**Powered ankle-foot orthosis, left leg**

**Who and why**
- A university gait laboratory wants its first devices on wearers with foot drop, mostly after a stroke.
- The device lifts and lowers the foot under computer control. The knee stays free but must not be forced backwards.
- The wearer walks untethered, with the supply at the waist.

**Performance**
- Ankle: 15 Nm peak, 9 Nm rated, 295°/s unloaded. It carries a 1.2 kg foot in swing.
- Ankle limits are set mechanically for each wearer, to at least 35° toes up and 30° toes down, in steps of 10° or finer. They bear 45 Nm.
- The foot can be moved by hand with the power off.
- The knee bends to at least 105° and is stopped before 15° of hyperextension.
- Three hours on one charge.

**Fit**
- Adults up to 80 kg, 425 to 475 mm from knee to ankle.
- Worn inside the wearer's laced shoe: 300 mm long outside, footbed 22 mm above the ground, ankle axis 110 mm above the ground and 214 mm behind the toe. The left shoe may be a width larger. Both legs must stand level.
- Below the knee, nothing more than 130 mm outward of the leg's middle plane. At the waist, nothing more than 90 mm off the body.
- At most 4.5 kg without shoes.

**Safety and sensing**
- No more than 30 V on the body.
- A stop button within the wearer's reach cuts motor power.
- The ankle angle is known from power-up, and the loading of both feet is measured.

**Use and upkeep**
- Indoors and dry, on level floors and stairs, with staff present.
- Standard hardware to ISO or DIN sizes, so that the laboratory can replace it.

**Numbers and cost**
- Five devices a year.
- At most €6,000 a device for parts and outside work, with no tooling budget.

**Design reasoning**

**What the ankle asks for**

Two load cases matter. The drive gives 15 Nm at peak, and the wearer can push the ankle into its stop with 45 Nm. The second sizes everything from footplate to upright, though the wearer's full weight can double it. The foot itself is light work: 1.2 kg acting at most 94 mm from the ankle is 1.1 Nm.

Where does the motor go? At the waist it would keep weight off the leg, but it would need a cable to the ankle. On a pulley of 50 mm radius, 15 Nm is 300 N of pull, led past a moving hip and knee. I put the motor at the ankle and leave the battery and controller at the waist.

I choose a flat brushless motor, 43 mm across and 27 mm long, rated 100 mNm. At 22.2 V it runs at about 5,640 rpm. Rated torque needs a ratio of at least 9 / (0.1 × 0.92) = 98. Speed allows at most 5,640 / 49.2 = 115. The window is narrow, and 114.4:1 sits in it.

**Getting 114:1 into the width**

The drive starts 60 mm from the leg's middle plane, outside the ankle bone. A planetary head in line with such a motor is upward of 80 mm long, which makes 140 mm against a limit of 130. A worm is short, but the wearer couldn't move the foot with the power off. So I fold the train: spur gears beside the motor, running down to the ankle. Two equal stages would need 10.7:1 each, and a 20-tooth pinion of module 1 would then drive a wheel 214 mm across. Three stages fit: 80/16, 78/15 and 88/20, with the last centres 54 mm apart. The drive is 57 mm thick, so it ends at 117 mm.

The gears are 16MnCr5, turned, hobbed and case-hardened, and all but the motor pinion have ground fits. A run into a stop can send the same 45 Nm back through them. The last mesh then carries 45 / 0.044 = 1,023 N, and the output pinion 10.2 Nm. Of that pinion's two bearings the outer one carries more, because the second wheel overhangs it. Its two mesh loads add to at most 514 + 719 = 1,233 N, against 1,460 N static for a 6901. I therefore set the bearing as close to that wheel as the frame allows.

The frame is two milled 7075 plates on four steel pillars. The ankle hub runs in two 6902 bearings 27 mm apart. A nylon shell, printed from powder, closes the sides. Foam gaskets and an oiled felt ring keep dust out and grease in.

**Stops that fit the wearer**

A fixed stop would suit one person. Instead, one pillar carries a rubber bush in a steel sleeve and stands in an arc slot of the output wheel, between two steel dogs. Each dog is slid along the slot and screwed down in 5° steps, from square to 40° up or 35° down. At 45 Nm the sleeve takes 45 / 0.025 = 1,800 N, and a dog's M4 screw 45 / 0.038 = 1,184 N. I expect the rubber to give up to 5° in a hard blow, so the dogs are set that far inside the wearer's own range.

**Into the shoe**

The foot hangs on a lever of 4 mm stainless 304, laser-cut and bent under the foot. At its 40 mm waist, 45 Nm gives 45,000 / (4 × 40² / 6) = 42 MPa edgewise. The foot's load lies inward of it, so some sideways bending comes on top, and that way the waist is ten times weaker. This has to be worked out and tested, and the waist widened if need be. Aluminium this thin would flex three times as far sideways, and thicker metal would crowd the shoe. The lever's head is set 5 mm outward to clear the ankle bone, and foam covers the inner face. The flange is screwed to a 4 mm aluminium footplate. Lever and plate raise the left foot by 8 mm, so the right shoe gets an 8 mm foam filler. Three force sensors lie under each insole, with their flat leads in channels of the fillers.

**Up the leg**

A calf brace alone would hold the ankle drive, but it couldn't stop the knee from bending backwards. That calls for a thigh section and a hinge. The calf bar turns between two plates on a 10 mm pivot with a bronze bush. Hardened 4 mm pins, set in 10° steps, meet its front shoulder at 10° of hyperextension and its rear edge at 120° of bend.

The upright is a 30 × 5 mm strip of 5052 aluminium. It slides in the calf section over 60 mm, which covers 420 to 480 mm from knee to ankle. A spring-loaded pin finds each 10 mm step, but a pin needs play, and play would let the ankle rock. Two M4 set screws 67 mm apart therefore clamp the strip with about 1,000 N each, where 45 Nm asks 45 / 0.067 = 672 N.

The cuffs could be moulded. Even at €3,000 a mould, three moulds over five devices would add €1,800 to each, so the price aim decides for printed PA12. The bars are laser-cut sheet for the same reason. Straps close with hook tape and let out for different legs.

**Power, leads and stopping**

Three hours at an estimated mean of 30 W is 90 Wh. A 22.2 V pack of twelve cells, six in series and two in parallel, has 5.2 Ah. It holds 115 Wh and reaches 25.2 V when full. A second pack would add 620 g and leave almost nothing of the mass limit. Pack and controller lie side by side in the pouch, which keeps it flat.

The motor's driver sits on top of the drive, so only two power cores and one signal cable run down the leg. A tie threaded through the upright takes any pull before it reaches the plugs. A latching button on the belt opens both a relay and a transistor in the motor supply. A magnetic sensor reads the hub directly, so the angle is known at power-up; a second one on the motor shaft serves as a cross-check.

**Assembly and service**

The drive builds up from its inner plate: bearings, hub, output wheel with dogs, pinion, pillars, then the outer plate with the motor, the fast gears, shell and cover. The upright goes on with two M5 screws and two dowels, whose holes are reamed through both pieces together. A spare upright therefore comes with its drive plate. Two screws free the ankle disc for setting the dogs. Pads peel off for washing.

**Check against the brief**

One change called for below isn't in the model yet: it still has the parts that carry the stop's load sized for 45 Nm.

- Torque: to be tested, since the peak has only 1% in hand and rests on an assumed 92% efficiency of the gears. 36.9 mNm/A × 114.4 × 0.92 gives 9.3 Nm at 2.4 A and 15.1 Nm at 3.9 A. The peak asks 143 mNm of a 100 mNm motor, so it is for short bursts only. The rated 9 Nm asks 86 mNm, but in a closed shell, so the motor's heating has to be worked out, then tested.
- Speed: to be tested. At the nominal 22.2 V, 5,640 / 114.4 = 49.3 rpm, or 296°/s, which leaves almost nothing for the gears' drag. A full pack gives more, a low one less. Below about 22.1 V the target is missed, and a lower ratio would cost torque, so I ask the laboratory whether 295°/s may hold at nominal voltage only.
- Foot in swing: met, 1.1 Nm at worst; shoe and foot piece about double it, against 9 Nm rated.
- Ankle limits: met, 40° up and 35° down in 5° steps, where 35°, 30° and 10° are asked.
- 45 Nm on the stop: to be tested. The upright's clamped edge is the weak spot; I estimate 184 MPa there against a yield of 193.
- An 80 kg wearer: not met at the toes-up stop. Full weight on the ball of the foot against the toes-up stop is 785 N × 0.119 m = 93 Nm, twice what the stop is built for. Staff must set the range so that this doesn't happen, but on stairs a setting alone can't ensure it. Before any device goes to a wearer, all that carries the stop's load, from footplate to clamp screws and knee stop, must be resized for at least 93 Nm plus a margin for a hard step, and tested; today's upright would see 184 × 93 / 45 = 380 MPa and bend. That costs weight, of which 0.65 kg is in hand.
- Moving the foot unpowered: to be tested. Nothing in the train locks, but its friction is unmeasured.
- Knee: met as far as the stops go, 120° of bend against 105° and 10° of hyperextension against 15°. If the ankle's full 45 Nm reached the extension stop, its pin would take 45 / 0.0237 = 1,900 N, and 3,920 N at 93 Nm, which is to be tested. In a deep bend the calf and thigh straps press against each other. Whether that pinches, or hinders the bend before 105°, is open; if so, the lower thigh cuff must sit higher.
- Leg length: met, 420 to 480 mm for the 425 to 475 asked.
- Shoe: met, drawn about 297 mm long for the 300 given, with its footbed at 22 mm and the ankle axis at 110 and 214 mm, with the left one a width larger. Level stance: met unloaded; how far the right shoe's foam settles under the wearer is to be tested.
- Width: met, 117 mm of 130 at the drive and 82 mm of 90 at the waist, belt included.
- Mass: to be weighed. I aim at 3.5 kg, and my sum of the pieces is 3.85 kg; both are under 4.5.
- Running time: to be tested; 115 / 30 gives 3.8 hours.
- Voltage: met in normal running, 25.2 V of 30 with a full pack. Braking feeds current back, so the peak with a full pack is to be tested, also with the relay open. Above 30 V, the drive board needs a clamp.
- Stop button, ankle angle and foot loading: met in the layout, to be proved on the bench. The button is within reach at the right hip.
- Indoor use: met. The driver board is open, so the device must stay dry. Stairs are to be tested, since I expect a step to take the ankle close to both stops.
- Standard sizes: met. Button heads start at M3 in the ISO lists, so the M2.5 screws have cap heads. M3 cap screws come 20 or 25 mm long, and 25 under a flush head would reach the motor, so the cover's heads are sunk 5 mm deep to suit 20. Pins of 3 mm start at a length of 8 mm, too long for the slider, so the end stop is a 2.5 × 6 pin. The output pinion's washer and screw are M5, since a large M4 washer is no wider than the second wheel's bore.
- Cost: not costed; parts and outside work must be priced against the €6,000 before release. Printed cuffs, laser-cut bars and a bought motor serve it, and no piece needs a mould.

design.py (build123d, millimetres) builds the pieces and their assembly, and ends with product, the parts list, where each made piece names the folder of its shop programs. Its other words: bodies: what moves as one, the first standing still; joins: how the copies of a body hold; joints: a tree, each at 0 in the pose drawn; after: joints that move first; holds_by: the pair that keeps a setting, or hand, or load; lifted: off the floor for this move; stops: copies that meet at the end of a range; couples: gears, screws, belts and cables; springs: their two ends; cables: drawn only; order: each copy with the way it comes from, and how far; show: about six seconds of the product at work; stands: false if it is held, hung or bolted down; beside: lies by the product; bends: pressed aside as the other moves; yearly: how many are made in a year; spec: the ratings, loads, sizes and flows of such a product; turn: leaves its place by turning; drives: what moves each axis; tools: tool points with their payload; tolerances: datums, sizes and fits that matter, by piece. Part 1 of 4:

FILE: design.py
"""Actuated ankle-foot orthosis for the left leg: geared ankle drive, free knee hinge, foot piece and waist pouch."""

import functools
import math

from build123d import *


# Frames of the limbs: X to the rear, Y up the limb, Z outward from the leg's middle plane.

# ---- Stance and axes
ANKLE_HEIGHT = 126
SHANK_LENGTH, ANKLE_AHEAD = 460, 30  # knee to ankle, along and across the upright
SHANK_LEAN, THIGH_LEAN, FOOT_PITCH = 7, 25, 24
DRIVE_TILT = 8  # drive against upright
KNEE_BENT, KNEE_RANGE = 15, (-10, 120)
ANKLE_UP, ANKLE_RANGE = 13, (-25, 20)  # as the two stop dogs are set for this wearer
WIDEST_RANGE, DOG_STEP = (-35, 40), 5  # each dog is set from square to this, in these steps
LENGTH_RANGE, LOCK_PITCH = (-40, 20), 10  # 420 to 480 from knee to ankle
FOOT_TURN = FOOT_PITCH - SHANK_LEAN - DRIVE_TILT  # foot against drive

# ---- Holes for screws
CLEARANCE = {2: 2.4, 2.5: 2.9, 3: 3.4, 4: 4.5, 5: 5.5}
PITCH = {2: 0.4, 2.5: 0.45, 3: 0.5, 4: 0.7, 5: 0.8, 6: 1}
SINK = 2.24  # ISO 10642 head, in diameters
LEAD_IN = 0.4

# ---- Ankle drive; Z counts from the drive plate's leg side
DRIVE_Z = 60
DISC_R, COVER_R, DRIVE_TOP, COVER_CORNER = 50, 36, 114, 4
WALL, SHELL_PLAY, TOOL_ROOM = 2, 0.3, 3.5
FLOOR, PLATE = 3, 8
GEAR_PLATE_Z, MOTOR_Z, GEAR_PLATE_TOP = 28, 31, 36
DISC_Z, DISC_T, COVER_Z, COVER_T, COVER_EDGE = 40.5, 2.5, 50, 7, 0.8
COVER_BREAK = 0.3  # the cover's inner edge, which a finger meets above the disc
DISC_SCREW_R, DISC_SCREW_ANGLE, DISC_EDGE = 46.5, -11, 1
POSTS, POST_D, POST_SEAT = [(-2, 103), (22, 103), (22, 79)], 7, 1
COVER_SINK_D, COVER_SINK = 6, 5
STOP_R = 25
PILLARS, PILLAR_D, PILLAR_SEAT = [(-26, 54), (26, 54), (-27, 105), (0, -STOP_R)], 8, 1.5
SEAT_PLAY, BEARING_PRESS, END_PLAY = 0.03, 0.015, 0.15
SHELL_SCREWS, LUG_D, LUG_T = [(-29, 62), (29, 62), (29, 107), (-14, 107), (0, -43)], 7, 2.5  # lugs inside the shell, on the gear plate
GASKET_T, GASKET_ROOM, RIM_LIP, RIM_W = 2, 1.4, 1.2, 4  # closed-cell foam under the shell and in a rebate of its rim
LEDGE, DISC_LIP, LIP_PLAY = 3, 1.5, 0.2  # the disc lies on a ledge of the shell and reaches into it all round
SEAL_D, SEAL_T, SEAL_ROOM = 34, 6, 4.2  # a soft, oiled felt ring between drive plate and hub flange
BUFFER_D, SLEEVE_D, SLEEVE_PLAY, STOP_SLOT_W = 16, 18, 0.5, 18.8  # a rubber bush in a steel sleeve
DOG_HALF, DOG_REACH, DOG_SPARE = 14, 30, 7  # degrees from a dog's middle to its flank and to the sleeve that it meets, and left in the slot behind it
DOG_PLAY, DOG_SCOOP, DOG_FLANGE = 0.1, 18.4, 4
DOG_SCREW_R, DOG_VERNIER, DOG_HOLE = 38, 1.5 * DOG_STEP, 4.1  # the wheel has a hole at every other step, and the dog two threads three steps apart
TAB_TOP, TAB_SCREWS, TAB_DOWELS, DOWEL_D = 154, [(0, 122), (0, 146)], [(-9, 134), (9, 134)], 4  # along the upright from the ankle
EAR_X, EAR_W, EAR_ROOT, EAR_TOP = -21, 14, 124, 156
IMU = (14, 36, 5)

# Spur train, 80/16 x 78/15 x 88/20 = 114.4: module, pinion teeth, wheel teeth, pinion's profile shift
FIRST, SECOND, LAST = (0.5, 16, 80, 0.3), (0.6, 15, 78, 0.3), (1, 20, 88, 0)
BACKLASH, THROAT = 0.04, 0.6  # off each gear's tooth; radius between hub and web
MOTOR_AT = (11, 89)
MOTOR_D, MOTOR_L, MOTOR_ROOM, MOTOR_PILOT, MOTOR_BOLT_R, MOTOR_SHAFT, MOTOR_FLAT = 43, 27, 22.5, 16, 11, 4, 1.5
ROTOR_D, ROTOR_SPAN, AIR_GAP = 22, (-19, -9), 0.4  # an inner rotor of 20 g cm2
ANKLE_BEARING, PINION_BEARING, NECK_BEARING, MIDDLE_BEARING = (15, 28, 7), (8, 16, 5), (12, 24, 6), (5, 13, 4)  # 6902, 688, 6901, 695
ANKLE_RELIEF, PINION_RELIEF, NECK_RELIEF, MIDDLE_RELIEF, RELIEF_DEPTH = 24, 13, 21, 10, 0.5
NECK_Z = 29  # the output pinion's outer bearing, as near the second wheel as the gear plate allows
HUB_FLANGE_D, HUB_BOLT_R, HUB_PILOT, HUB_SHOULDER = 50, 20, 16, 18.5
HUB_KEY, PINION_KEY, MIDDLE_KEY = (5, 18, 18), (4, 8, 45.7), (2, 6, 40.25)  # DIN 6885 A, the pinion's B: width, length, middle
KEY_DEPTH = {5: (3, 2.3), 4: (2.5, 1.8), 2: (1.2, 1)}  # DIN 6885: into the shaft, into the hub
OUTPUT_FACE, WINDOW_R, WINDOW_W, WINDOW_ARC, WINDOW_AT = (14, 22), 27.5, 21, 22, 138
FIRST_FACE, SECOND_FACE = (37, 41), (44, 49)
MAGNET, MAGNET_SEAT = (5, 2.5), 5.1
ENCODER, ENCODER_HOLES, ENCODER_TAP = (20, 10, 2), 7, (3.9, 4.6)
END_ROOM_D, END_ROOM = 40, 4.8  # pocket in the cover
HUB_WASHER, PINION_WASHER, RING_MAGNET = (18, 6.4, 1.6), (15, 5.3, 1.2), (18, 11, 2.5)  # outside, bore, thickness
ANGLE_SENSOR, ANGLE_SENSOR_X, ANGLE_SCREWS = (12, 20, 2), 16, [(19, -6), (19, 6)]  # it reads the ring magnet from the side

# ---- Drive board and its guards: X to the rear, Y toward the leg, Z up
BOARD, BOARD_T, BOARD_GAP, BOARD_MID = (70, 43), 1.6, 4, 30
BOARD_HOLES, GUARD_D, GUARD_H, GUARD_FOOT = (30, 16), 8, 34, 4.4
LEAD_WINDOW, LEAD_WINDOW_AT = (12.5, 12), (12, -3)  # lets the largest plug through the board
LEAD_SLOT_W, LEAD_SLOT_X = 8, 11  # from the shell's window out to its rim, so that it slides on past the motor's leads
GROMMET, LEAD_SLIT, LEAD_ROWS = (18, 39, 6), 0.4, (1, -7)
LEADS = {"motor": (9, LEAD_ROWS[0], 3), "hall": (14, LEAD_ROWS[0], 1.8), "encoder": (9.5, LEAD_ROWS[1], 1.8), "angle": (14, LEAD_ROWS[1], 1.8)}  # x, y and diameter in the grommet
SERIES = {"PH": (2, 4.5, 6, 9), "VH": (3.96, 8.5, 9, 16)}  # JST: pitch, depth, header's height, mated height
PIN_ROW, POWER_PIN, PLUG_GRIP = 0.55, 1.7, 0.04  # pins off the header's middle, hole for a VH pin, friction lock
DRIVE_SOCKETS = {  # series, pins, x, y, turn
    "power": ("VH", 2, -20, 7.5, 0), "motor": ("VH", 3, -6, 7.5, 0), "hall": ("PH", 5, 18, 11, 0),
    "encoder": ("PH", 4, 21.5, -2, 90), "signal": ("PH", 10, 13, 17.5, 0), "imu": ("PH", 4, -17, 17.5, 0), "angle": ("PH", 3, -5, 17.5, 0)}

# ---- Upright, slider and length lock; lengths count down from the knee
UPRIGHT_W, UPRIGHT_T, UPRIGHT_Z, UPRIGHT_TOP, UPRIGHT_END, UPRIGHT_CORNER = 30, 5, 65, 96, 376, 4
SIGNAL_D, CORE_D, HARNESS_D, HARNESS_TIE = 5, 2.2, 7.2, (2.5, 1)  # the white cable, a power core, the three in a bundle, and the ties round them
TIE_AT, ANCHOR_AT, TIE_BITE = 7, 28, 0.2  # the two ties on the upright, from the top of its slope; how far they are drawn into the leads
ANCHOR_D, ANCHOR_HOLE = HARNESS_D - TIE_BITE, 3.2  # the lower tie is threaded through the upright
JOGGLE_AT, JOGGLE_ANGLE, JOGGLE_R = 243, 15, 8
SLIDE_PLAY = 0.2
CLAMPS, CLAMP_Z, CLAMP_L = (128, 195), 67, 8  # two M4 set screws in the slider's rear wall press the upright against its front wall
SLIDER_W, SLIDER_Z, SLIDER_SPAN, SLIDER_HOLE_X, SLIDER_CORNER = 44, 61, (96, 200), 18.5, 3
BAR_SCREWS, CUFF_SCREWS = (104, 148, 187), (120, 174)
LOCK_AT, LOCK_D, LOCK_NECK, LOCK_COLLAR, LOCK_TRAVEL = 131, 8, 5, 6.5, 6.5
LOCK_HOLE, LOCK_SLOT, COLLAR_GUIDE, NECK_GUIDE = 8.5, 5.5, 8.3, 5.1
TRAVEL_PIN, TRAVEL_PIN_AT, GROOVE_W, GROOVE_DEPTH = (2.5, 6), (-9.5, -158), 3.1, 2.5  # a pin in a groove of the upright's leg side ends the travel where the lock's end holes are in line
BUTTON, BUTTON_BOSS = (21, 16, 7.5), 7.2
SPRING_D, SPRING_WIRE, SPRING_L, SPRING_FREE, SPRING_COILS = 9, 0.7, 12.5, 17, 4

# ---- Knee hinge; angles count from the thigh frame's X
DIAL_R, INDEX_T, INDEX_R, INDEX_STEP = 35, 4, 31, 10
STOP_ANGLES, STOP_BUTTON = (223, 423), (11, 6)
STOP_PIN_D, STOP_PIN_L, INDEX_HOLE = 4, 18, 4.1  # hardened dowels that stand in both plates
HOOK_W, HOOK_T, HOOK_PLAY, HOOK_BARB, HOOK_ROOT = 6, 1.2, 0.3, 0.7, 3  # the stop button's catch under the hinge plate's rim
SCALE_ARC = (STOP_ANGLES[0] - 18, STOP_ANGLES[1] + 12)
BAR_W, CALF_BAR_T, THIGH_BAR_T, THRUST_T = 27, 4, 5, 0.4  # the washers are picked to leave 0.1 to 0.3 of play
THIGH_BAR_X, THIGH_BAR_END, ARM_TOP = -14, 250, 51
HINGE_R, HINGE_T = 28, 3
HINGE_SCREWS = [(-20, 37), (-8, 37), (-14, 45.5), (-21, 10)]
CAP_R, CAP_T, CAP_SCREW, SCALE_T, TICK = 16, 3, (-3, 8), 1.5, (21, 27, 1)
CAP_SINK = 1.5
PLATE_SEAM = (27, 85, 138, 0.3)  # radius, ends and size of the line where the arm meets the round of the hinge plate
PIVOT_D, PIVOT_SPIGOT, BUSH_D = 10, 7, 12
CALF_BAR_Z = UPRIGHT_Z + UPRIGHT_T + SLIDE_PLAY
THIGH_BAR_Z = CALF_BAR_Z - (THIGH_BAR_T - CALF_BAR_T) / 2
HINGE_Z = THIGH_BAR_Z + THIGH_BAR_T
CALF_ANGLE = 270 + THIGH_LEAN - SHANK_LEAN
SHOULDER = INDEX_R * math.sin(math.radians(CALF_ANGLE - (KNEE_BENT - KNEE_RANGE[0]) - STOP_ANGLES[0])) - STOP_PIN_D / 2

# ---- Cuffs and straps, drawn in plan: X to the rear, Y outward, Z down the limb; angles count from Y toward X
CALF_R, CUFF_T, PAD_T, STRAP_T, STRAP_CORNER = SLIDER_Z, 2.5, 6, 2, 4
UPPER_STRAP, LOWER_STRAP = (57, 38), (141, 50)  # top edge, width
HOOK_TAPE, FOLD_R, SEWN_GAP = 1.5, 2, 0.1  # the straps have a loop face, which the hook tape on their free ends grips anywhere
UNDER_LAP, UPPER_END, TAB_LENGTH = 110, -2, 34  # the upper calf strap laps over itself from this angle on
TAB_CLIP = 3  # its free corners are cut off
BUCKLE_BARS, TAIL_AT, TAIL = (63, 71, 77.5), 112, (5, 135, 26)  # the lower one is pulled back round a bar of the rear buckle; radius, angle and length of its tail
STRAP_GATE = 64  # behind this angle, cuff and pad are cut away under the buckle's bar, so that the strap's end passes with its hook tape
FRONT_WING, REAR_WING, BAND_T, BAND_W, TAB_W, LABEL = -70, 79, 3, 54, 22, (24, 30, 0.5)
CALF_HOLLOW, THIGH_HOLLOW = 22, 33  # where the cuffs end beside the hollow of the knee, so that it can bend
FRONT_BUCKLE, REAR_BUCKLE, BUCKLE_T = (-68, -33, 96, 132), (56, REAR_WING, 106, SLIDER_SPAN[1]), 7
FRONT_RIVETS, REAR_RIVETS, RIVET_GRIP = [(-40, 104)], [(61, 133), (73, 111), (61, 196), (72, 196)], 8
THIGH_STRAP_W, THIGH_FLAT, THIGH_WINGS, THIGH_BOSS, THIGH_HOLES = 50, 25, (-90, 55), 1, 15
LOW_THIGH, HIGH_THIGH = (70, 77), (90, 220)  # cuff's radius, for girths of 415 and 540, and height over the knee
RING_AT, RING_SPAN, THIGH_RETURN, THIGH_TAB = 72, 13, 150, 60  # each thigh strap is pulled through a ring at the front, and has 90 to let out

# ---- Foot piece, in the shoe's frame: X from the toe, Y inward, Z up from the sole
SHOE_L, SHOE_ANKLE, FOOTBED, SHOE_SIDE = 300, (214, 110), 22, DRIVE_Z
LEVER_T, LEVER_R, LEVER_WAIST, LEVER_FLARE, LEVER_BEND = 4, 26, 40, (52, 72), 4
LEVER_SET, LEVER_SET_AT = 5, 27  # its head stands so far out from its leg, to clear the ankle bone
ANKLE_PAD_T, LINER_T, PAD_LAP = 6, 3, 1.5  # foam on its whole inner face, and past its edges
LEVER_W, LEVER_AHEAD, LEVER_REACH = 80, 10, 55  # the flange under the foot, and its middle ahead of the ankle
LEVER_FACE = -9  # on the drive's Z
FOOT_SCREWS = [(LEVER_AHEAD + ahead, z) for ahead in (-31, 0, 31) for z in (23, 47)]
FOOTPLATE_T, FOOTPLATE_FROM, INSOLE_T = 4, 95, 3
INSOLE = [(52, 4, 33), (258, 0, 32), (95, 0, 43)]  # toe, heel and ball circles
SENSORS, SENSOR_D, SENSOR_T = [(55, 12), (148, -10), (261, 0)], 18, 0.5  # between filler and insole
LANE_W, FLAT_LEAD = 4, 0.5  # the fillers' channels, and the thickness of the flat leads in them
LEVER_EAR_W, IMU_EAR, SENDER_EAR = 24, (183, 33.5, 41), (260, 36.5, 46)  # angle, middle of the unit, reach; both units sit on the side away from the skin
SENDER, SENDER_AT, CLIP_T, CLIP_RISE = (36, 20, 8), (216, 58), 0.6, 19
SHOE_SKIN, SHOE_WALL = 3.3, 45.8  # the upper's thickness, and the right shoe's outer side, where its sender sits
RIGHT_SHOE = Pos(90, 136, 0) * Rot(0, 0, -6)

# ---- Waist pouch: Z counts from its back
POUCH_AT, POUCH_TILT, POUCH_Z = (253, 1033), 5, 95
POUCH, POUCH_CORNER, CLOTH = (230, 155), 34, 1.2
BACK_D, ZIP_W, FRONT_D = 22, 14, 28
POCKET, POCKET_AT = (124, 114, 15), (36, -4)
WELT, WELT_Y = (100, 3, 0.8), 3  # the seam across the pocket
POUCH_LABEL_AT, SIDE_ZIP_X = (58, -34), -90
LEAD_EXIT, LOOP_EXITS = (-58, 40), (87, 98)
BELT_W, BELT_R, BELT_SIZE, BELT_X, BELT_BUCKLE = 38, 80, (236, 330), 14, 56  # it opens at the back, clear of the stop leads
BELT_SEWN, BELT_RETURN, BELT_TAIL = 14, 30, 146  # one end lies in the buckle; the spare length comes back out of its ladder lock, folds over and hangs down
KEEPER, KEEPER_Y, STOP_LEAD = (20, 1.2), 70, 2  # loops that hold the stop leads to the front of the belt
TRAY, TRAY_T, FENCE = (208, 138), 2.5, 10
FENCE_T, FENCE_PLAY = 2, 0.3
BATTERY, BATTERY_X, BATTERY_STRAP = (70, 112, 38), 66, (20, 1.5)
COMPUTER, COMPUTER_X, RECEIVER = (86, 128, 25), -16, (37, 27, 12)
POWER_BOARD, POWER_AT, POWER_HOLES, POWER_LIFT = (42, 82), (-84, -10), (17, 37), 6
SWITCH_AT, SWITCH_H = (-78, 48), 26
RELIEF_AT, RELIEF_D, RELIEF_FOOT = (-49, 54), 9, 3  # the tie that takes the harness's pull
POWER_SOCKETS = {
    "battery": ("VH", 2, -6, -35, 0), "switch": ("VH", 2, -15, -9, 90), "drive": ("VH", 2, -6, 35, 0),
    "stop": ("PH", 2, 7, 36, 0), "control": ("PH", 5, 17, -24, 90)}


# ---- Helpers
def polar(r, angle, at=(0, 0)):
    return at[0] + r * math.cos(math.radians(angle)), at[1] + r * math.sin(math.radians(angle))


def bearing_of(a, b):
    return math.degrees(math.atan2(b[1] - a[1], b[0] - a[0]))


def centres(stage):
    return stage[0] * (stage[1] + stage[2]) / 2


def meshing(stage, wheel_turn, wheel_at, pinion_at):
    """The turn of a pinion whose teeth lie in its wheel's gaps."""
    line = bearing_of(wheel_at, pinion_at)
    return line + 180 + (stage[2] * (line - wheel_turn) + 180) / stage[1]


PINION_AT = (0, centres(LAST))
SPAN = math.dist(PINION_AT, MOTOR_AT)
MIDDLE_AT = polar(centres(SECOND), bearing_of(PINION_AT, MOTOR_AT) + math.degrees(math.acos((SPAN**2 + centres(SECOND) ** 2 - centres(FIRST) ** 2) / (2 * SPAN * centres(SECOND)))), PINION_AT)
MOTOR_BOLTS = [polar(MOTOR_BOLT_R, bearing_of(MOTOR_AT, MIDDLE_AT) + a) for a in (60, 180, 300)]
MOTOR_SCREWS = [(MOTOR_AT[0] + x, MOTOR_AT[1] + y) for x, y in MOTOR_BOLTS]
ENCODER_SCREWS = [(MOTOR_AT[0] + s * ENCODER_HOLES, MOTOR_AT[1]) for s in (-1, 1)]
DISC_SCREWS = [polar(DISC_SCREW_R, DISC_SCREW_ANGLE + a) for a in (0, 180)]
HUB_BOLTS = [polar(HUB_BOLT_R, 30 + 60 * k) for k in range(6)]
INDEX_HOLES = [polar(INDEX_R, a) for a in range(STOP_ANGLES[0], STOP_ANGLES[1] + 1, INDEX_STEP)]
ON_UPRIGHT = Rot(0, 0, DRIVE_TILT) * Pos(ANKLE_AHEAD, 0)  # the upright's middle line on the drive
UPRIGHT_SCREWS, UPRIGHT_DOWELS = ([tuple((ON_UPRIGHT * Pos(p)).position)[:2] for p in some] for some in (TAB_SCREWS, TAB_DOWELS))


def square(xs, ys):
    return [(x, y) for x in xs for y in ys]


def corners(half):
    return square((-half[0], half[0]), (-half[1], half[1]))


def raised(sketch, z0, z1, mode=Mode.ADD):
    extrude(sketch.moved(Pos(0, 0, z0)), z1 - z0, dir=(0, 0, 1), mode=mode)


def disc(d, at=(0, 0), bore=0):
    with BuildSketch() as s:
        with Locations(at):
            Circle(d / 2)
            if bore:
                Circle(bore / 2, mode=Mode.SUBTRACT)
    return s.sketch


def pad(w, h, r=0, at=(0, 0)):
    with BuildSketch() as s:
        with Locations(at):
            RectangleRounded(w, h, r) if r else Rectangle(w, h)
    return s.sketch


def section(points):
    """A half section (radius, z), for revolving about Z."""
    with BuildSketch(Plane.XZ) as s:
        Polygon(*points, align=None)
    return s.sketch


def turned(points):
    with BuildPart() as p:
        revolve(section(points), Axis.Z)
    return p.part


def cut_at(places, tool):
    with Locations(*places):
        add(tool, mode=Mode.SUBTRACT)


def bored(places, d, z0, z1, lead=0):
    """Round holes from z0 down or up to z1, with a lead-in at z0."""
    way = math.copysign(lead, z1 - z0)
    mouth = [(d / 2 + lead, z0), (d / 2, z0 + way)] if lead else [(d / 2, z0)]
    cut_at(places, turned([(0, z0), *mouth, (d / 2, z1), (0, z1)]))


def seat_size(bearing, bonded=False):
    """N7 for an outer ring that is pressed; G7 for one that finds its place on the shaft and is bonded there."""
    return round(bearing[1] + (SEAT_PLAY if bonded else -BEARING_PRESS), 3)


def sunk(places, d, z0, z1):
    """Clearance holes with a countersink at z0 for ISO 10642 heads."""
    bored(places, CLEARANCE[d], z0, z1, (SINK * d - CLEARANCE[d]) / 2)


def tapped(places, d, z0, thread, drill):
    """Blind threads from z0; negative depths go down."""
    core, way = (d - PITCH[d]) / 2, math.copysign(1, thread)
    cut_at(places, turned([(0, z0), (d / 2, z0), (d / 2, z0 + thread), (core, z0 + thread), (core, z0 + drill), (0, z0 + drill + way * 0.6 * core)]))


def outside(steps, edge=0.3):
    """The outline (radius, z) of a stepped shaft, given as z, diameter, z, diameter ... z, with its corners chamfered."""
    zs, rs, points = steps[::2], [0, *(d / 2 for d in steps[1::2]), 0], []
    for k, r in enumerate(rs[1:-1]):
        points += [(r - edge, zs[k]), (r, zs[k] + edge)] if r > rs[k] + edge else [(r, zs[k])]
        points += [(r, zs[k + 1] - edge), (r - edge, zs[k + 1])] if r > rs[k + 2] + edge else [(r, zs[k + 1])]
    return points


def shaft(steps, bore=0, edge=0.3):
    z0, z1, r = steps[0], steps[-1], bore / 2
    inner = [(r + edge, z1), (r, z1 - edge), (r, z0 + edge), (r + edge, z0)] if bore else [(0, z1), (0, z0)]
    return section(outside(steps, edge) + inner)


def blend(sketch, convex=0, concave=0):
    """The outline with its sharp outer and inner corners rounded."""
    face = sketch.face()
    for radius, inner in ((concave, True), (convex, False)):
        picked = []
        for v in face.outer_wire().vertices() if radius else []:
            ways = [e.tangent_at(0) if (e @ 0 - v.center()).length < 1e-4 else -e.tangent_at(1) for e in face.outer_wire().edges() if min((e @ t - v.center()).length for t in (0, 1)) < 1e-4]
            if len(ways) == 2 and ways[0].dot(ways[1]) > -0.99 and face.is_inside(v.center() + (ways[0] + ways[1]).normalized() * 0.2) != inner:
                picked.append(v)
        if picked:
            face = face.fillet_2d(radius, picked)
    return Sketch([face])


def hull(circles):
    """The outline stretched round circles (x, y, radius), listed counter-clockwise."""
    pairs = list(zip(circles, circles[1:] + circles[:1]))
    normals = [bearing_of(a, b) - math.degrees(math.acos((a[2] - b[2]) / math.dist(a[:2], b[:2]))) for a, b in pairs]
    with BuildSketch() as s:
        with BuildLine():
            for (a, b), before, after in zip(pairs, normals[-1:] + normals, normals):
                CenterArc(a[:2], a[2], before, (after - before) % 360)
                Line(polar(a[2], after, a), polar(b[2], after, b))
        make_face()
    return s.sketch


def sector(r0, r1, a0, a1):
    with BuildSketch() as s:
        with BuildLine():
            CenterArc((0, 0), r0, a0, a1 - a0)
            CenterArc((0, 0), r1, a0, a1 - a0)
            for a in (a0, a1):
                Line(polar(r0, a), polar(r1, a))
        make_face()
    return s.sketch


def band(r0, r1, a0, a1):
    """A sector round the leg."""
    return sector(r0, r1, 90 - a1, 90 - a0)


def strip(start, heading, legs, t):
    """The edge view of a bent strip. Legs are lengths, or (inner radius, angle to the left); the thickness lies to the right."""
    with BuildSketch() as s:
        with BuildLine():
            here = start
            Line(here, polar(t, heading - 90, here))
            for leg in legs:
                if isinstance(leg, tuple):
                    r, angle = leg
                    side = math.copysign(90, angle)
                    near, far = (r, r + t) if angle > 0 else (r + t, r)
                    centre = polar(near, heading + side, here)
                    for radius in (near, far):
                        CenterArc(centre, radius, heading - side, angle)
                    heading += angle
                    here = polar(near, heading - side, centre)
                else:
                    there = polar(leg, heading, here)
                    Line(here, there)
                    Line(polar(t, heading - 90, here), polar(t, heading - 90, there))
                    here = there
            Line(here, polar(t, heading - 90, here))
        make_face()
    return s.sketch


def joggle(offset, t):
    """The straight between the two bends that set a strip over by offset, and the length that the whole set takes."""
    angle, arcs = math.radians(JOGGLE_ANGLE), 2 * JOGGLE_R + t
    slope = (offset - arcs * (1 - math.cos(angle))) / math.sin(angle)
    return slope, arcs * math.sin(angle) + slope * math.cos(angle)


def teeth(module, count, shift):
    """An involute gear of 20 degrees, with a tooth on X."""
    pitch, angle = module * count / 2, math.radians(20)
    base, tip, root = pitch * math.cos(angle), pitch + module * (1 + shift), pitch - module * (1.25 - shift)
    involute = lambda r: math.tan(math.acos(min(base / r, 1))) - math.acos(min(base / r, 1))
    half = lambda r: math.degrees((math.pi / 2 + 2 * shift * math.tan(angle) - BACKLASH / module) / count + involute(pitch) - involute(r))
    low, step, edges = max(base, root), 360 / count, []
    flank = (low, (low + tip) / 2, tip)
    for k in range(count):
        at = lambda r, side, k=k: polar(r, k * step + side * half(r))
        for side in (-1, 1):
            edges.append(Edge.make_three_point_arc(*(at(r, side) for r in flank)))
            if root < low:
                edges.append(Edge.make_line(at(root, side), at(low, side)))
        edges.append(Edge.make_three_point_arc(at(tip, -1), at(tip, 0), at(tip, 1)))
        edges.append(Edge.make_three_point_arc(at(root, 1), polar(root, (k + 0.5) * step), at(root, -1, k + 1)))
    return Sketch([Face(Wire(edges))])


def pinion_teeth(stage):
    return teeth(stage[0], stage[1], stage[3])


def wheel_teeth(stage):
    return teeth(stage[0], stage[2], -stage[3])


def key_outline(key, d):
    """A key's outline on the floor of its seat, in a shaft of diameter d."""
    with BuildSketch(Plane.YZ.offset(d / 2 - KEY_DEPTH[key[0]][0])) as s:
        with Locations((0, key[2])):
            SlotOverall(key[1], key[0], rotation=90)
    return s.sketch


def keyway(key, d):
    reach = d / 2 + KEY_DEPTH[key[0]][1]
    return pad(reach, key[0], at=(reach / 2, 0))


def flat(sketch, t):
    with BuildPart() as p:
        extrude(sketch, t, dir=(0, 0, 1))
    return p.part


def webbing(start, heading, legs, t, width):
    with BuildPart() as p:
        raised(strip(start, heading, legs, t), -width / 2, width / 2)
    return p.part


# ---- Ankle drive: frame
def cover_outline(inset=0):
    """Round about the output pinion, square at the top."""
    r, top = COVER_R - inset, DRIVE_TOP - inset
    corner = max(COVER_CORNER - inset, 1.5)
    return hull([(*PINION_AT, r), (r - corner, top - corner, corner), (corner - r, top - corner, corner)])


def drive_outline(inset=0):
    with BuildSketch() as s:
        add(cover_outline(inset))
        Circle(DISC_R - inset)
    return s.sketch


def frame_outline(*more):
    """What the two plates share inside the shell: the upper field, the ankle boss and a tongue down to the wall."""
    with BuildSketch() as s:
        add(cover_outline(WALL + SHELL_PLAY))
        add(hull([(0, WALL + SHELL_PLAY - DISC_R + PILLAR_D, PILLAR_D), (0, 0, ANKLE_BEARING[1] / 2 + 5)]))
        add(pad(ANKLE_BEARING[1] + 4, PINION_AT[1], at=(0, PINION_AT[1] / 2)))
        for field in more:
            add(field)
    return blend(s.sketch, concave=TOOL_ROOM)


def motor_room():
    """The step that the motor lies in, open to the top and the rear."""
    return pad(4 * MOTOR_ROOM, 4 * MOTOR_ROOM, MOTOR_ROOM, (MOTOR_AT[0] + MOTOR_ROOM, MOTOR_AT[1] + MOTOR_ROOM))


def tab_outline(start):
    return pad(UPRIGHT_W, TAB_TOP - start, UPRIGHT_CORNER, (0, (TAB_TOP + start) / 2)).moved(ON_UPRIGHT)


def drive_plate_outline():
    with BuildSketch() as s:
        add(drive_outline())
        add(tab_outline(MOTOR_AT[1]))
        add(pad(EAR_W, EAR_TOP - MOTOR_AT[1], COVER_CORNER, (EAR_X, (EAR_TOP + MOTOR_AT[1]) / 2)))
        r, left = COVER_CORNER, EAR_X - EAR_W / 2 + COVER_CORNER
        add(hull([(left, MOTOR_AT[1], r), (COVER_R - r, DRIVE_TOP - r, r), (-EAR_X, EAR_ROOT - r, r), (left, EAR_ROOT - r, r)]))
    return blend(s.sketch, concave=TOOL_ROOM)


def drive_plate_islands():
    with BuildSketch() as s:
        add(frame_outline())
        add(motor_room(), mode=Mode.SUBTRACT)
    with BuildSketch() as tab:
        add(tab_outline(MOTOR_AT[1]))
        add(pad(2 * DISC_R, 2 * (DRIVE_TOP + BOARD_GAP)), mode=Mode.SUBTRACT)
    return [s.sketch, tab.sketch]


def make_drive_plate():
    with BuildPart() as p:
        raised(drive_plate_outline(), 0, FLOOR)
        for island in drive_plate_islands():
            raised(island, FLOOR, PLATE)
        bored([(0, 0)], seat_size(ANKLE_BEARING), PLATE, PLATE - ANKLE_BEARING[2], LEAD_IN)  # seat of a 6902
        bored([(0, 0)], ANKLE_RELIEF, PLATE, 0)
        bored([PINION_AT], seat_size(PINION_BEARING), PLATE, PLATE - PINION_BEARING[2], LEAD_IN)  # seat of a 688
        bored([PINION_AT], PINION_RELIEF, PLATE, PLATE - PINION_BEARING[2] - RELIEF_DEPTH)
        bored(PILLARS, PILLAR_D, PLATE, PLATE - PILLAR_SEAT, LEAD_IN)
        bored(PILLARS, 4, PLATE, 0)  # M4
        bored(UPRIGHT_SCREWS, 5, PLATE, 0)  # M5
        bored(UPRIGHT_DOWELS, DOWEL_D, PLATE, 0)  # ISO 2338 dowels; H7, reamed together with the upright
    return p.part


def gear_plate_outline():
    """Wider at the rear of the ankle boss, under the angle sensor."""
    reach = ANGLE_SENSOR_X + ANGLE_SENSOR[0] / 2
    return frame_outline(pad(reach, PINION_AT[1] + ANGLE_SENSOR[1] / 2, 2, (reach / 2, (PINION_AT[1] - ANGLE_SENSOR[1] / 2) / 2)))


def make_gear_plate():
    low, top = GEAR_PLATE_Z, GEAR_PLATE_TOP
    with BuildPart() as p:
        raised(gear_plate_outline(), low, top)
        raised(motor_room(), low, MOTOR_Z, Mode.SUBTRACT)
        for at, bearing, z, relief in (((0, 0), ANKLE_BEARING, low, ANKLE_RELIEF), (PINION_AT, NECK_BEARING, NECK_Z, NECK_RELIEF)):
            bored([at], seat_size(bearing, True), low, z + bearing[2] + END_PLAY, LEAD_IN)  # seats of a 6902 and a 6901
            bored([at], relief, low, top)
        bored([MIDDLE_AT], seat_size(MIDDLE_BEARING), top, top - MIDDLE_BEARING[2], LEAD_IN)  # seat of a 695
        bored([MIDDLE_AT], MIDDLE_RELIEF, top, low)
        bored([MOTOR_AT], MOTOR_PILOT, MOTOR_Z, top, LEAD_IN)
        sunk(MOTOR_SCREWS, 3, top, low)
        bored(PILLARS, PILLAR_D, low, low + PILLAR_SEAT, LEAD_IN)
        bored(PILLARS, CLEARANCE[4], low, top)
        bored(POSTS, POST_D, top, top - POST_SEAT, LEAD_IN)
        bored(POSTS + SHELL_SCREWS, 3, top, low)  # M3
        tapped(ANGLE_SCREWS, 2, top, *(-depth for depth in ENCODER_TAP))
    return p.part


COVER_SEAT = COVER_Z + END_PLAY + MIDDLE_BEARING[2]


def make_drive_cover():
    top = COVER_Z + COVER_T
    with BuildPart() as p:
        raised(cover_outline(), COVER_Z, top)
        chamfer(p.faces().sort_by(Axis.Z)[-1].edges(), COVER_EDGE)
        chamfer(p.faces().sort_by(Axis.Z)[0].edges(), COVER_BREAK)
        bored([PINION_AT], END_ROOM_D, COVER_Z, COVER_Z + END_ROOM)
        bored([MIDDLE_AT], seat_size(MIDDLE_BEARING), COVER_Z, COVER_SEAT, LEAD_IN)  # seat of a 695
        bored([MIDDLE_AT], MIDDLE_RELIEF, COVER_Z, COVER_SEAT + RELIEF_DEPTH)
        bored(POSTS, POST_D, COVER_Z, COVER_Z + POST_SEAT, LEAD_IN)
        bored(POSTS, CLEARANCE[3], COVER_Z, top)
        bored(POSTS, COVER_SINK_D, top, top - COVER_SINK)
        tapped(ENCODER_SCREWS, 2, COVER_Z, *ENCODER_TAP)
    return p.part


PILLAR = (PLATE - PILLAR_SEAT, PILLAR_D - SEAT_PLAY, GEAR_PLATE_Z + PILLAR_SEAT)
POST = (GEAR_PLATE_TOP - POST_SEAT, POST_D - SEAT_PLAY, COVER_Z + POST_SEAT)
BUFFER = (PLATE, BUFFER_D, GEAR_PLATE_Z)
SLEEVE_L = BUFFER[2] - BUFFER[0] - 2 * SLEEVE_PLAY


def make_pillar():
    with BuildPart() as p:
        revolve(shaft(PILLAR, CLEARANCE[4]), Axis.Z)
    return p.part


def make_cover_post():
    with BuildPart() as p:
        revolve(shaft(POST, CLEARANCE[3]), Axis.Z)
    return p.part


def make_stop_buffer():
    return flat(disc(BUFFER_D, bore=PILLAR_D), BUFFER[2] - BUFFER[0])


def make_stop_sleeve():
    """Takes the wheel's blow, and spreads it over the whole length of the rubber."""
    return flat(disc(SLEEVE_D, bore=BUFFER_D), SLEEVE_L)


# ---- Ankle drive: gear train
HUB_END, HUB_TAP = GEAR_PLATE_Z + ANKLE_BEARING[2], (-14, -17)
HUB = (LEVER_FACE - 3, HUB_PILOT - SEAT_PLAY, LEVER_FACE, HUB_FLANGE_D, -SEAL_ROOM, HUB_SHOULDER, PLATE - ANKLE_BEARING[2], ANKLE_BEARING[0], HUB_END - 0.3)
OUTPUT_BOSS = (PLATE, HUB_SHOULDER, PLATE + 1, 25, GEAR_PLATE_Z - 1, HUB_SHOULDER, GEAR_PLATE_Z)
PINION_FACE, PINION_TAP = (OUTPUT_FACE[0] - 1, OUTPUT_FACE[1] + 1), (-10, -12.5)
SECOND_BOSS, SECOND_BORE = (FIRST_FACE[1] + 0.5, 20, SECOND_FACE[1] + 1), NECK_BEARING[0] + SEAT_PLAY  # room for the retaining compound
PINION_SHAFT = (PLATE - PINION_BEARING[2], PINION_BEARING[0], PLATE, 10.5, sum(PINION_FACE) / 2, 14.5, NECK_Z, NECK_BEARING[0], SECOND_BOSS[-1] - 0.3)
PINION_SEAT = (PINION_KEY[0], PINION_KEY[1] + PINION_KEY[0], PINION_KEY[2])  # open at the shaft's end, so that the square-ended key bears over its whole length
SPACER, SPACER_BORE, SPACER_EDGE = (NECK_Z + NECK_BEARING[2], 14.2, SECOND_BOSS[0]), 12.1, 0.2
MIDDLE_SEAT, MIDDLE_PRESS, MIDDLE_FACE = 7, 0.02, (SECOND_FACE[0] - 0.5, SECOND_FACE[1] + 0.5)
MIDDLE_SHAFT = (GEAR_PLATE_TOP - MIDDLE_BEARING[2], MIDDLE_BEARING[0], GEAR_PLATE_TOP, MIDDLE_SEAT + MIDDLE_PRESS, COVER_Z, MIDDLE_BEARING[0], COVER_Z + MIDDLE_BEARING[2] - 0.1)
FIRST_BOSS = (FIRST_FACE[0], 12, MIDDLE_FACE[0])
MOTOR_FACE = (FIRST_FACE[0] - 0.5, FIRST_FACE[1] + 0.5)
HOLDER, HOLDER_BORE = (MOTOR_FACE[1], 7, 46.5), 4.1  # brass, since steel round the magnet would short its field
MOTOR_BORE_PLAY = 0.04  # room for the retaining compound


def throats(part, d, face):
    """Where a hub of diameter d meets the sides of its gear."""
    return [e for e in part.edges().filter_by(GeomType.CIRCLE) if e.is_closed and abs(e.radius - d / 2) < 0.01 and min(abs(e.arc_center.Z - z) for z in face) < 0.01]


def make_ankle_hub():
    with BuildPart() as p:
        revolve(shaft(HUB), Axis.Z)
        bored(HUB_BOLTS, 4, HUB[2], HUB[4])  # M4
        tapped([(0, 0)], 6, HUB[-1], *HUB_TAP)
        extrude(key_outline(HUB_KEY, ANKLE_BEARING[0]), HUB_KEY[0], mode=Mode.SUBTRACT)
    return p.part


def make_hub_seal():
    return flat(disc(SEAL_D, bore=HUB_SHOULDER), SEAL_T)


def sleeve_angle(ankle):
    """Where the buffer stands on the output wheel when the toes are so many degrees up."""
    return 270 + FOOT_TURN + ankle - ANKLE_UP


def dog_angles(limit, side):
    """Where a dog's middle and its screw stand on the wheel; side is -1 for the toes-down dog and 1 for the toes-up one."""
    middle = sleeve_angle(limit) + side * DOG_REACH
    return middle, middle + side * DOG_VERNIER * (-1) ** (limit // DOG_STEP)


DOGS = [dog_angles(limit, side) for limit, side in zip(ANKLE_RANGE, (-1, 1))]
DOG_HOLES = [polar(DOG_SCREW_R, angle) for angle in sorted({dog_angles(side * limit, side)[1] for widest, side in zip(WIDEST_RANGE, (-1, 1)) for limit in range(0, abs(widest) + 1, DOG_STEP)})]
DOG_THREADS = [polar(DOG_SCREW_R, side * DOG_VERNIER) for side in (-1, 1)]
DOG_SPAN = (OUTPUT_FACE[0] - DOG_FLANGE, OUTPUT_FACE[1] + DOG_FLANGE)
SLOT_ENDS = [sleeve_angle(limit) + side * (DOG_REACH + DOG_HALF + DOG_SPARE) for limit, side in zip(WIDEST_RANGE, (-1, 1))]


def stop_slot(corner=TOOL_ROOM):
    """The buffer stands in it, between the two dogs. A dog that lost its screw would stop at its end."""
    return blend(sector(STOP_R - STOP_SLOT_W / 2, STOP_R + STOP_SLOT_W / 2, *SLOT_ENDS), corner)


def wheel_windows():
    """Two windows that save weight."""
    with BuildSketch() as s:
        for side in (-1, 1):
            middle = sum(SLOT_ENDS) / 2 + side * WINDOW_AT
            SlotArc(Edge.make_three_point_arc(*(polar(WINDOW_R, middle + WINDOW_ARC * f) for f in (-0.5, 0, 0.5))), WINDOW_W)
    return s.sketch


def make_output_wheel():
    with BuildPart() as p:
        raised(wheel_teeth(LAST), *OUTPUT_FACE)
        revolve(shaft(OUTPUT_BOSS), Axis.Z)
        fillet(throats(p, OUTPUT_BOSS[3], OUTPUT_FACE), THROAT)
        for opening in (stop_slot(), wheel_windows()):
            raised(opening, *OUTPUT_FACE, Mode.SUBTRACT)
        bored(DOG_HOLES, DOG_HOLE, *OUTPUT_FACE)
        bored([(0, 0)], ANKLE_BEARING[0], OUTPUT_BOSS[0], OUTPUT_BOSS[-1], 0.3)
        raised(keyway(HUB_KEY, ANKLE_BEARING[0]), OUTPUT_BOSS[0], OUTPUT_BOSS[-1], Mode.SUBTRACT)
    return p.part


def dog_outlines():
    """The foot that lies in the slot, and the flange under the wheel's rim. Both flanks are scooped to fit the sleeve."""
    half, outlines = STOP_SLOT_W / 2 - DOG_PLAY, []
    scoop_at = DOG_REACH + math.degrees((DOG_SCOOP - SLEEVE_D) / 2 / STOP_R)
    for reach in (STOP_R + half, DOG_SCREW_R + DOG_FLANGE):
        with BuildSketch() as s:
            add(sector(STOP_R - half, reach, -DOG_HALF, DOG_HALF))
            for side in (-1, 1):
                add(disc(DOG_SCOOP, polar(STOP_R, side * scoop_at)), mode=Mode.SUBTRACT)
        outlines.append(blend(s.sketch, 1))
    return outlines


def make_stop_dog():
    """With the ankle disc off and its screw out, it is slid along the slot and screwed fast through another hole."""
    foot, flange = dog_outlines()
    with BuildPart() as p:
        raised(flange, DOG_SPAN[0], OUTPUT_FACE[0])
        raised(foot, OUTPUT_FACE[0], DOG_SPAN[1])
        bored(DOG_THREADS, 4, OUTPUT_FACE[0], DOG_SPAN[0])  # M4
    return p.part


def make_output_pinion():
    with BuildPart() as p:
        revolve(shaft(PINION_SHAFT), Axis.Z)
        raised(pinion_teeth(LAST), *PINION_FACE)
        fillet(throats(p, PINION_SHAFT[3], PINION_FACE[:1]) + throats(p, PINION_SHAFT[5], PINION_FACE[1:]), THROAT)
        tapped([(0, 0)], 5, PINION_SHAFT[-1], *PINION_TAP)  # leaves 1 mm under the key's seat
        extrude(key_outline(PINION_SEAT, NECK_BEARING[0]), PINION_KEY[0], mode=Mode.SUBTRACT)
    return p.part


def make_pinion_spacer():
    with BuildPart() as p:
        revolve(shaft(SPACER, SPACER_BORE, SPACER_EDGE), Axis.Z)
    return p.part


def make_second_wheel():
    with BuildPart() as p:
        revolve(shaft(SECOND_BOSS), Axis.Z)
        raised(wheel_teeth(SECOND), *SECOND_FACE)
        fillet(throats(p, SECOND_BOSS[1], SECOND_FACE), THROAT)
        bored([(0, 0)], SECOND_BORE, SECOND_BOSS[0], SECOND_BOSS[-1], 0.3)
        raised(keyway(PINION_KEY, NECK_BEARING[0]), SECOND_BOSS[0], SECOND_BOSS[-1], Mode.SUBTRACT)
    return p.part


def make_middle_shaft():
    with BuildPart() as p:
        revolve(shaft(MIDDLE_SHAFT, edge=0.2), Axis.Z)
        raised(pinion_teeth(SECOND), *MIDDLE_FACE)
        extrude(key_outline(MIDDLE_KEY, MIDDLE_SEAT), MIDDLE_KEY[0], mode=Mode.SUBTRACT)
    return p.part


def make_first_wheel():
    with BuildPart() as p:
        revolve(shaft(FIRST_BOSS), Axis.Z)
        raised(wheel_teeth(FIRST), *FIRST_FACE)
        fillet(throats(p, FIRST_BOSS[1], FIRST_FACE[1:]), THROAT)
        bored([(0, 0)], MIDDLE_SEAT, FIRST_BOSS[-1], FIRST_BOSS[0], 0.3)
        raised(keyway(MIDDLE_KEY, MIDDLE_SEAT), FIRST_BOSS[0], FIRST_BOSS[-1], Mode.SUBTRACT)
    return p.part


def flatted(d, flat_at):
    with BuildSketch() as s:
        Circle(d / 2)
        add(pad(d, d, at=(flat_at + d / 2, 0)), mode=Mode.SUBTRACT)
    return s.sketch


def motor_bore():
    return flatted(MOTOR_SHAFT + MOTOR_BORE_PLAY, MOTOR_FLAT + MOTOR_BORE_PLAY / 2)


def make_motor_pinion():
    with BuildPart() as p:
        raised(pinion_teeth(FIRST), *MOTOR_FACE)
        raised(motor_bore(), *MOTOR_FACE, Mode.SUBTRACT)
    return p.part


def make_magnet_holder():
    low, _, high = HOLDER
    with BuildPart() as p:
        revolve(shaft(HOLDER, edge=0.2), Axis.Z)
        bored([(0, 0)], HOLDER_BORE, low, high, 0.3)
        bored([(0, 0)], MAGNET_SEAT, high, high - MAGNET[1])
    return p.part


# ---- Ankle drive: shell and board
ON_TOP = Pos(0, DRIVE_TOP + BOARD_GAP, BOARD_MID) * Rot(-90, 0, 0)  # the board's underside on the drive
SMALL_INSERT, INSERT_DEPTH, DISC_BOSS = 3.5, 5, 6.8  # hole and boss for an M2.5 heat-set insert
RIM_Z = COVER_Z - GASKET_ROOM


def disc_opening(inset=0):
    """What the ankle disc closes: between the shell's wall, its ledge and its two bosses."""
    with BuildSketch() as s:
        Circle(DISC_R - WALL - inset)
        add(cover_outline(-LEDGE - inset), mode=Mode.SUBTRACT)
        for at in DISC_SCREWS:
            add(disc(DISC_BOSS + 2 * inset, at), mode=Mode.SUBTRACT)
    return s.sketch


def shell_lugs():
    """Each runs from its screw to the nearest wall."""
    with BuildSketch() as s:
        for x, y in SHELL_SCREWS:
            toward = math.copysign(90, y) if abs(x) < COVER_R / 2 else 90 - math.copysign(90, x)
            add(hull([(x, y, LUG_D / 2), (*polar(LUG_D, toward, (x, y)), LUG_D / 2)]))
        add(drive_outline(WALL / 2), mode=Mode.INTERSECT)
    return s.sketch


def make_drive_shell():
    with BuildPart() as p:
        raised(drive_outline(), FLOOR + GASKET_ROOM, DISC_Z)
        raised(cover_outline(), DISC_Z, COVER_Z - SHELL_PLAY)
        raised(drive_outline(WALL), FLOOR, DISC_Z - WALL, Mode.SUBTRACT)
        raised(disc_opening(), DISC_Z - WALL, DISC_Z, Mode.SUBTRACT)
        raised(cover_outline(WALL), DISC_Z - WALL, RIM_Z - WALL, Mode.SUBTRACT)
        raised(cover_outline(RIM_W), RIM_Z - WALL, RIM_Z, Mode.SUBTRACT)
        raised(cover_outline(RIM_LIP), RIM_Z, COVER_Z, Mode.SUBTRACT)  # rebate for the cover's gasket
        raised(shell_lugs(), GEAR_PLATE_TOP, GEAR_PLATE_TOP + LUG_T)
        bored(SHELL_SCREWS, CLEARANCE[3], GEAR_PLATE_TOP, GEAR_PLATE_TOP + LUG_T)
        for at in DISC_SCREWS:
            raised(disc(DISC_BOSS, at), DISC_Z - 10, DISC_Z)
        bored(DISC_SCREWS, SMALL_INSERT, DISC_Z, DISC_Z - INSERT_DEPTH)
        bosses = [ON_TOP * Pos(at) for at in corners(BOARD_HOLES)]
        with Locations(*bosses):
            Cylinder(3.7, BOARD_GAP + WALL / 2, align=(Align.CENTER, Align.CENTER, Align.MAX))
        bored(bosses, SMALL_INSERT, 0, -INSERT_DEPTH + 0.2)
        for opening in (lead_window(), pad(LEAD_SLOT_W, BOARD_MID, at=(LEAD_SLOT_X, BOARD_MID / 2))):
            extrude(opening.moved(ON_TOP), -BOARD_GAP - WALL - 0.1, mode=Mode.SUBTRACT)
    return p.part


def make_ankle_disc():
    with BuildPart() as p:
        raised(disc(2 * DISC_R), DISC_Z, DISC_Z + DISC_T)
        chamfer(p.faces().sort_by(Axis.Z)[-1].edges(), DISC_EDGE)
        raised(cover_outline(-SHELL_PLAY), DISC_Z, COVER_Z, Mode.SUBTRACT)
        raised(disc_opening(LIP_PLAY), DISC_Z - DISC_LIP, DISC_Z)
        raised(disc_opening(LIP_PLAY + DISC_LIP), DISC_Z - DISC_LIP, DISC_Z, Mode.SUBTRACT)
        bored(DISC_SCREWS, CLEARANCE[2.5], DISC_Z, COVER_Z)
    return p.part


def make_shell_gasket():
    with BuildPart() as p:
        raised(blend(drive_outline(), concave=1), 0, GASKET_T)
        raised(blend(drive_outline(WALL), concave=1 + WALL), 0, GASKET_T, Mode.SUBTRACT)
    return p.part

def make_cover_gasket():
    with BuildPart() as p:
        raised(cover_outline(RIM_LIP + LIP_PLAY), 0, GASKET_T)
        raised(cover_outline(RIM_W), 0, GASKET_T, Mode.SUBTRACT)
    return p.part


def lead_window():
    return pad(*LEAD_WINDOW, 1, LEAD_WINDOW_AT)


def make_grommet():
    """Closes the shell's window and slot down to the drive plate. Each lead fills its hole, and gets there by a cut that the squeeze shuts."""
    w, h, t = GROMMET
    with BuildPart() as p:
        with BuildSketch():
            add(pad(w, h, 1, (LEAD_WINDOW_AT[0], BOARD_MID - FLOOR - h / 2)))
            for x, y, d in LEADS.values():
                add(disc(d, (x, y)), mode=Mode.SUBTRACT)
                add(pad(w, LEAD_SLIT, at=(x + math.copysign(w / 2, x - LEAD_WINDOW_AT[0]), y)), mode=Mode.SUBTRACT)
        extrude(amount=t)
    return p.part


def pin_places(series, pins, x, y, turn):
    return [polar(PIN_ROW, turn + 90, polar((k - (pins - 1) / 2) * SERIES[series][0], turn, (x, y))) for k in range(pins)]


def power_pins(sockets):
    return [at for socket in sockets.values() if socket[0] == "VH" for at in pin_places(*socket)]


def make_drive_board():
    with BuildPart() as p:
        raised(pad(*BOARD, 2), 0, BOARD_T)
        raised(lead_window(), 0, BOARD_T, Mode.SUBTRACT)
        bored(corners(BOARD_HOLES), 2.7, 0, BOARD_T)
        bored(power_pins(DRIVE_SOCKETS), POWER_PIN, 0, BOARD_T)
    return p.part


def make_board_guard():
    posts = [(0, -BOARD_HOLES[1]), (0, BOARD_HOLES[1])]
    with BuildPart() as p:
        raised(pad(3, 2 * BOARD_HOLES[1]), GUARD_FOOT, GUARD_H - 6)
        for at in posts:
            raised(disc(GUARD_D, at), 0, GUARD_H)
        chamfer(p.faces().group_by(Axis.Z)[-1].edges(), LEAD_IN)
        bored(posts, CLEARANCE[2.5], 0, GUARD_H)
        bored(posts, 5, GUARD_H, GUARD_FOOT)
    return p.part


# ---- Upright: X down from its top end, Z outward from its leg side
JOGGLE = UPRIGHT_Z + UPRIGHT_T - DRIVE_Z
JOGGLE_SLOPE, JOGGLE_RUN = joggle(JOGGLE, UPRIGHT_T)
UPRIGHT_LEGS = [JOGGLE_AT - UPRIGHT_TOP, (JOGGLE_R, -JOGGLE_ANGLE), JOGGLE_SLOPE, (JOGGLE_R, JOGGLE_ANGLE), UPRIGHT_END - JOGGLE_AT - JOGGLE_RUN]
UPRIGHT_HOLES, UPRIGHT_PINS = ([(SHANK_LENGTH - UPRIGHT_TOP - s, x) for x, s in some] for some in (TAB_SCREWS, TAB_DOWELS))
ON_SLOPE = Pos(JOGGLE_AT - UPRIGHT_TOP, 0, -JOGGLE_R) * Rot(0, JOGGLE_ANGLE, 0) * Pos(0, 0, JOGGLE_R)
ANCHOR_HOLES = [ON_SLOPE * Pos(ANCHOR_AT, side * (ANCHOR_D + HARNESS_TIE[1]) / 2, UPRIGHT_T) for side in (-1, 1)]


def lock_slot():
    # A row of holes for the lock pin's collar, joined by a slot for its neck
    xs = [LOCK_AT - UPRIGHT_TOP - s for s in range(LENGTH_RANGE[0], LENGTH_RANGE[1] + 1, LOCK_PITCH)]
    with BuildSketch() as s:
        add(pad(xs[0] - xs[-1], LOCK_SLOT, at=((xs[0] + xs[-1]) / 2, 0)))
        with Locations(*[(x, 0) for x in xs]):
            Circle(LOCK_HOLE / 2)
    return s.sketch


def travel_groove():
    # Its ends meet the travel pin, and its floor backs the front edge, which bears on the slider
    with BuildSketch() as s:
        with Locations((-TRAVEL_PIN_AT[1] - UPRIGHT_TOP - sum(LENGTH_RANGE) / 2, TRAVEL_PIN_AT[0])):
            SlotOverall(LENGTH_RANGE[1] - LENGTH_RANGE[0] + TRAVEL_PIN[0], GROOVE_W)
    return s.sketch


def make_upright():
    length = UPRIGHT_END - UPRIGHT_TOP
    with BuildPart() as p:
        extrude(Plane.XZ * strip((0, UPRIGHT_T), 0, UPRIGHT_LEGS, UPRIGHT_T), UPRIGHT_W / 2, both=True)
        fillet([e for e in p.edges().filter_by(Axis.Z) if min(e.center().X, length - e.center().X) < 0.1], UPRIGHT_CORNER)
        raised(lock_slot(), 0, UPRIGHT_T, Mode.SUBTRACT)
        raised(travel_groove(), 0, GROOVE_DEPTH, Mode.SUBTRACT)
        sunk(UPRIGHT_HOLES, 5, -JOGGLE, 0)
        bored(UPRIGHT_PINS, DOWEL_D, -JOGGLE, 0)  # ISO 2338 dowels; H7, reamed together with the drive plate
        bored(ANCHOR_HOLES, ANCHOR_HOLE, 1, -UPRIGHT_T - 1)
    return p.part


# ---- Calf bar and slider
def slider_holes(rows):
    return square((-SLIDER_HOLE_X, SLIDER_HOLE_X), [-y for y in rows])


def slider_outline():
    return pad(SLIDER_W, SLIDER_SPAN[1] - SLIDER_SPAN[0], SLIDER_CORNER, (0, -sum(SLIDER_SPAN) / 2))


CLAMP_HOLES = [Pos(SLIDER_W / 2, -y, CLAMP_Z) * Rot(0, 90, 0) for y in CLAMPS]
CLAMP_WALL = (SLIDER_W - UPRIGHT_W) / 2 - 2 * SLIDE_PLAY


def slider_channel():
    """The upright lies against its front wall. It runs out past both ends."""
    return pad(UPRIGHT_W + 2 * SLIDE_PLAY, SLIDER_SPAN[1] - SLIDER_SPAN[0] + 20, 9, (SLIDE_PLAY, -sum(SLIDER_SPAN) / 2))


def make_slider():
    with BuildPart() as p:
        raised(slider_outline(), SLIDER_Z, CALF_BAR_Z)
        raised(slider_channel(), UPRIGHT_Z - SLIDE_PLAY / 2, CALF_BAR_Z, Mode.SUBTRACT)
        bored(slider_holes(BAR_SCREWS + CUFF_SCREWS), 3, CALF_BAR_Z, SLIDER_Z)  # M3
        bored(CLAMP_HOLES, 4, 0, -CLAMP_WALL)  # M4
        bored([(0, -LOCK_AT)], COLLAR_GUIDE, CALF_BAR_Z, SLIDER_Z)
        bored([TRAVEL_PIN_AT], TRAVEL_PIN[0], CALF_BAR_Z, SLIDER_Z)  # ISO 2338 dowel, pressed in flush with the leg side
    return p.part


def calf_bar_outline():
    """The head's front shoulder meets the extension stop, the rear edge the flexion stop."""
    with BuildSketch() as s:
        Circle(SHOULDER)
        Polygon((-SHOULDER, 0), (-SHOULDER, -28), (-BAR_W / 2, -34), (-BAR_W / 2, -LOCK_AT), (BAR_W / 2, -LOCK_AT), (BAR_W / 2, 0), align=None)
        add(slider_outline())
    return blend(s.sketch, 3, 3)


def make_calf_bar():
    with BuildPart() as p:
        raised(calf_bar_outline(), 0, CALF_BAR_T)
        bored([(0, 0)], BUSH_D, CALF_BAR_T, 0)
        bored([(0, -LOCK_AT)], NECK_GUIDE, CALF_BAR_T, 0)
        sunk(slider_holes(BAR_SCREWS), 3, CALF_BAR_T, 0)
    return p.part


LOCK_PIN = (-LOCK_COLLAR, LOCK_D - 0.08, 0, LOCK_NECK - 0.08, CALF_BAR_T + SPRING_L)


def make_lock_pin():
    with BuildPart() as p:
        revolve(shaft(LOCK_PIN), Axis.Z)
    return p.part


def make_lock_spring():
    return flat(disc(SPRING_D, bore=SPRING_D - 2 * SPRING_WIRE), SPRING_L)


def make_lock_button():
    w, h, t = BUTTON
    with BuildPart() as p:
        raised(pad(w, h, 2.5), 0, t)
        chamfer(p.faces().sort_by(Axis.Z)[-1].edges(), 0.6)
        for y in (-5, 0, 5):
            raised(pad(w - 3, 2.4, 1, (0, y)), t, t + 1.2)  # grip ribs
        bored([(0, 0)], SPRING_D + 1.2, 0, SPRING_L - LOCK_TRAVEL)
        raised(disc(BUTTON_BOSS), 0, t)
        bored([(0, 0)], LOCK_NECK + 0.3, 0, SPRING_L - LOCK_TRAVEL, 0.2)
    return p.part


# ---- Knee hinge
def hinge_outline(radius):
    with BuildSketch() as s:
        Circle(radius)
        add(sector(CAP_R, DIAL_R, *SCALE_ARC))
        add(pad(BAR_W + 1, ARM_TOP, at=(THIGH_BAR_X, ARM_TOP / 2)))
    return blend(s.sketch, 3, 3)


def make_index_disc():
    with BuildPart() as p:
        raised(hinge_outline(DIAL_R), 0, INDEX_T)
        bored([(0, 0)], PIVOT_D, INDEX_T, 0)
        bored(HINGE_SCREWS, 4, INDEX_T, 0)  # M4
        bored(INDEX_HOLES, INDEX_HOLE, INDEX_T, 0)
    return p.part


def make_hinge_plate():
    with BuildPart() as p:
        raised(hinge_outline(HINGE_R), 0, HINGE_T)
        bored([(0, 0)], PIVOT_SPIGOT, HINGE_T, 0)
        bored(HINGE_SCREWS, CLEARANCE[4], HINGE_T, 0)
        bored([CAP_SCREW], 2.5, HINGE_T, 0)  # M2.5
        r, start, end, size = PLATE_SEAM
        raised(sector(r - size / 2, r + size / 2, start, end), HINGE_T - size, HINGE_T, Mode.SUBTRACT)
        bored(INDEX_HOLES, INDEX_HOLE, HINGE_T, 0)
    return p.part


CUFF_HOLES = [(THIGH_BAR_X, y + s * THIGH_HOLES) for _, y in (LOW_THIGH, HIGH_THIGH) for s in (-1, 1)]
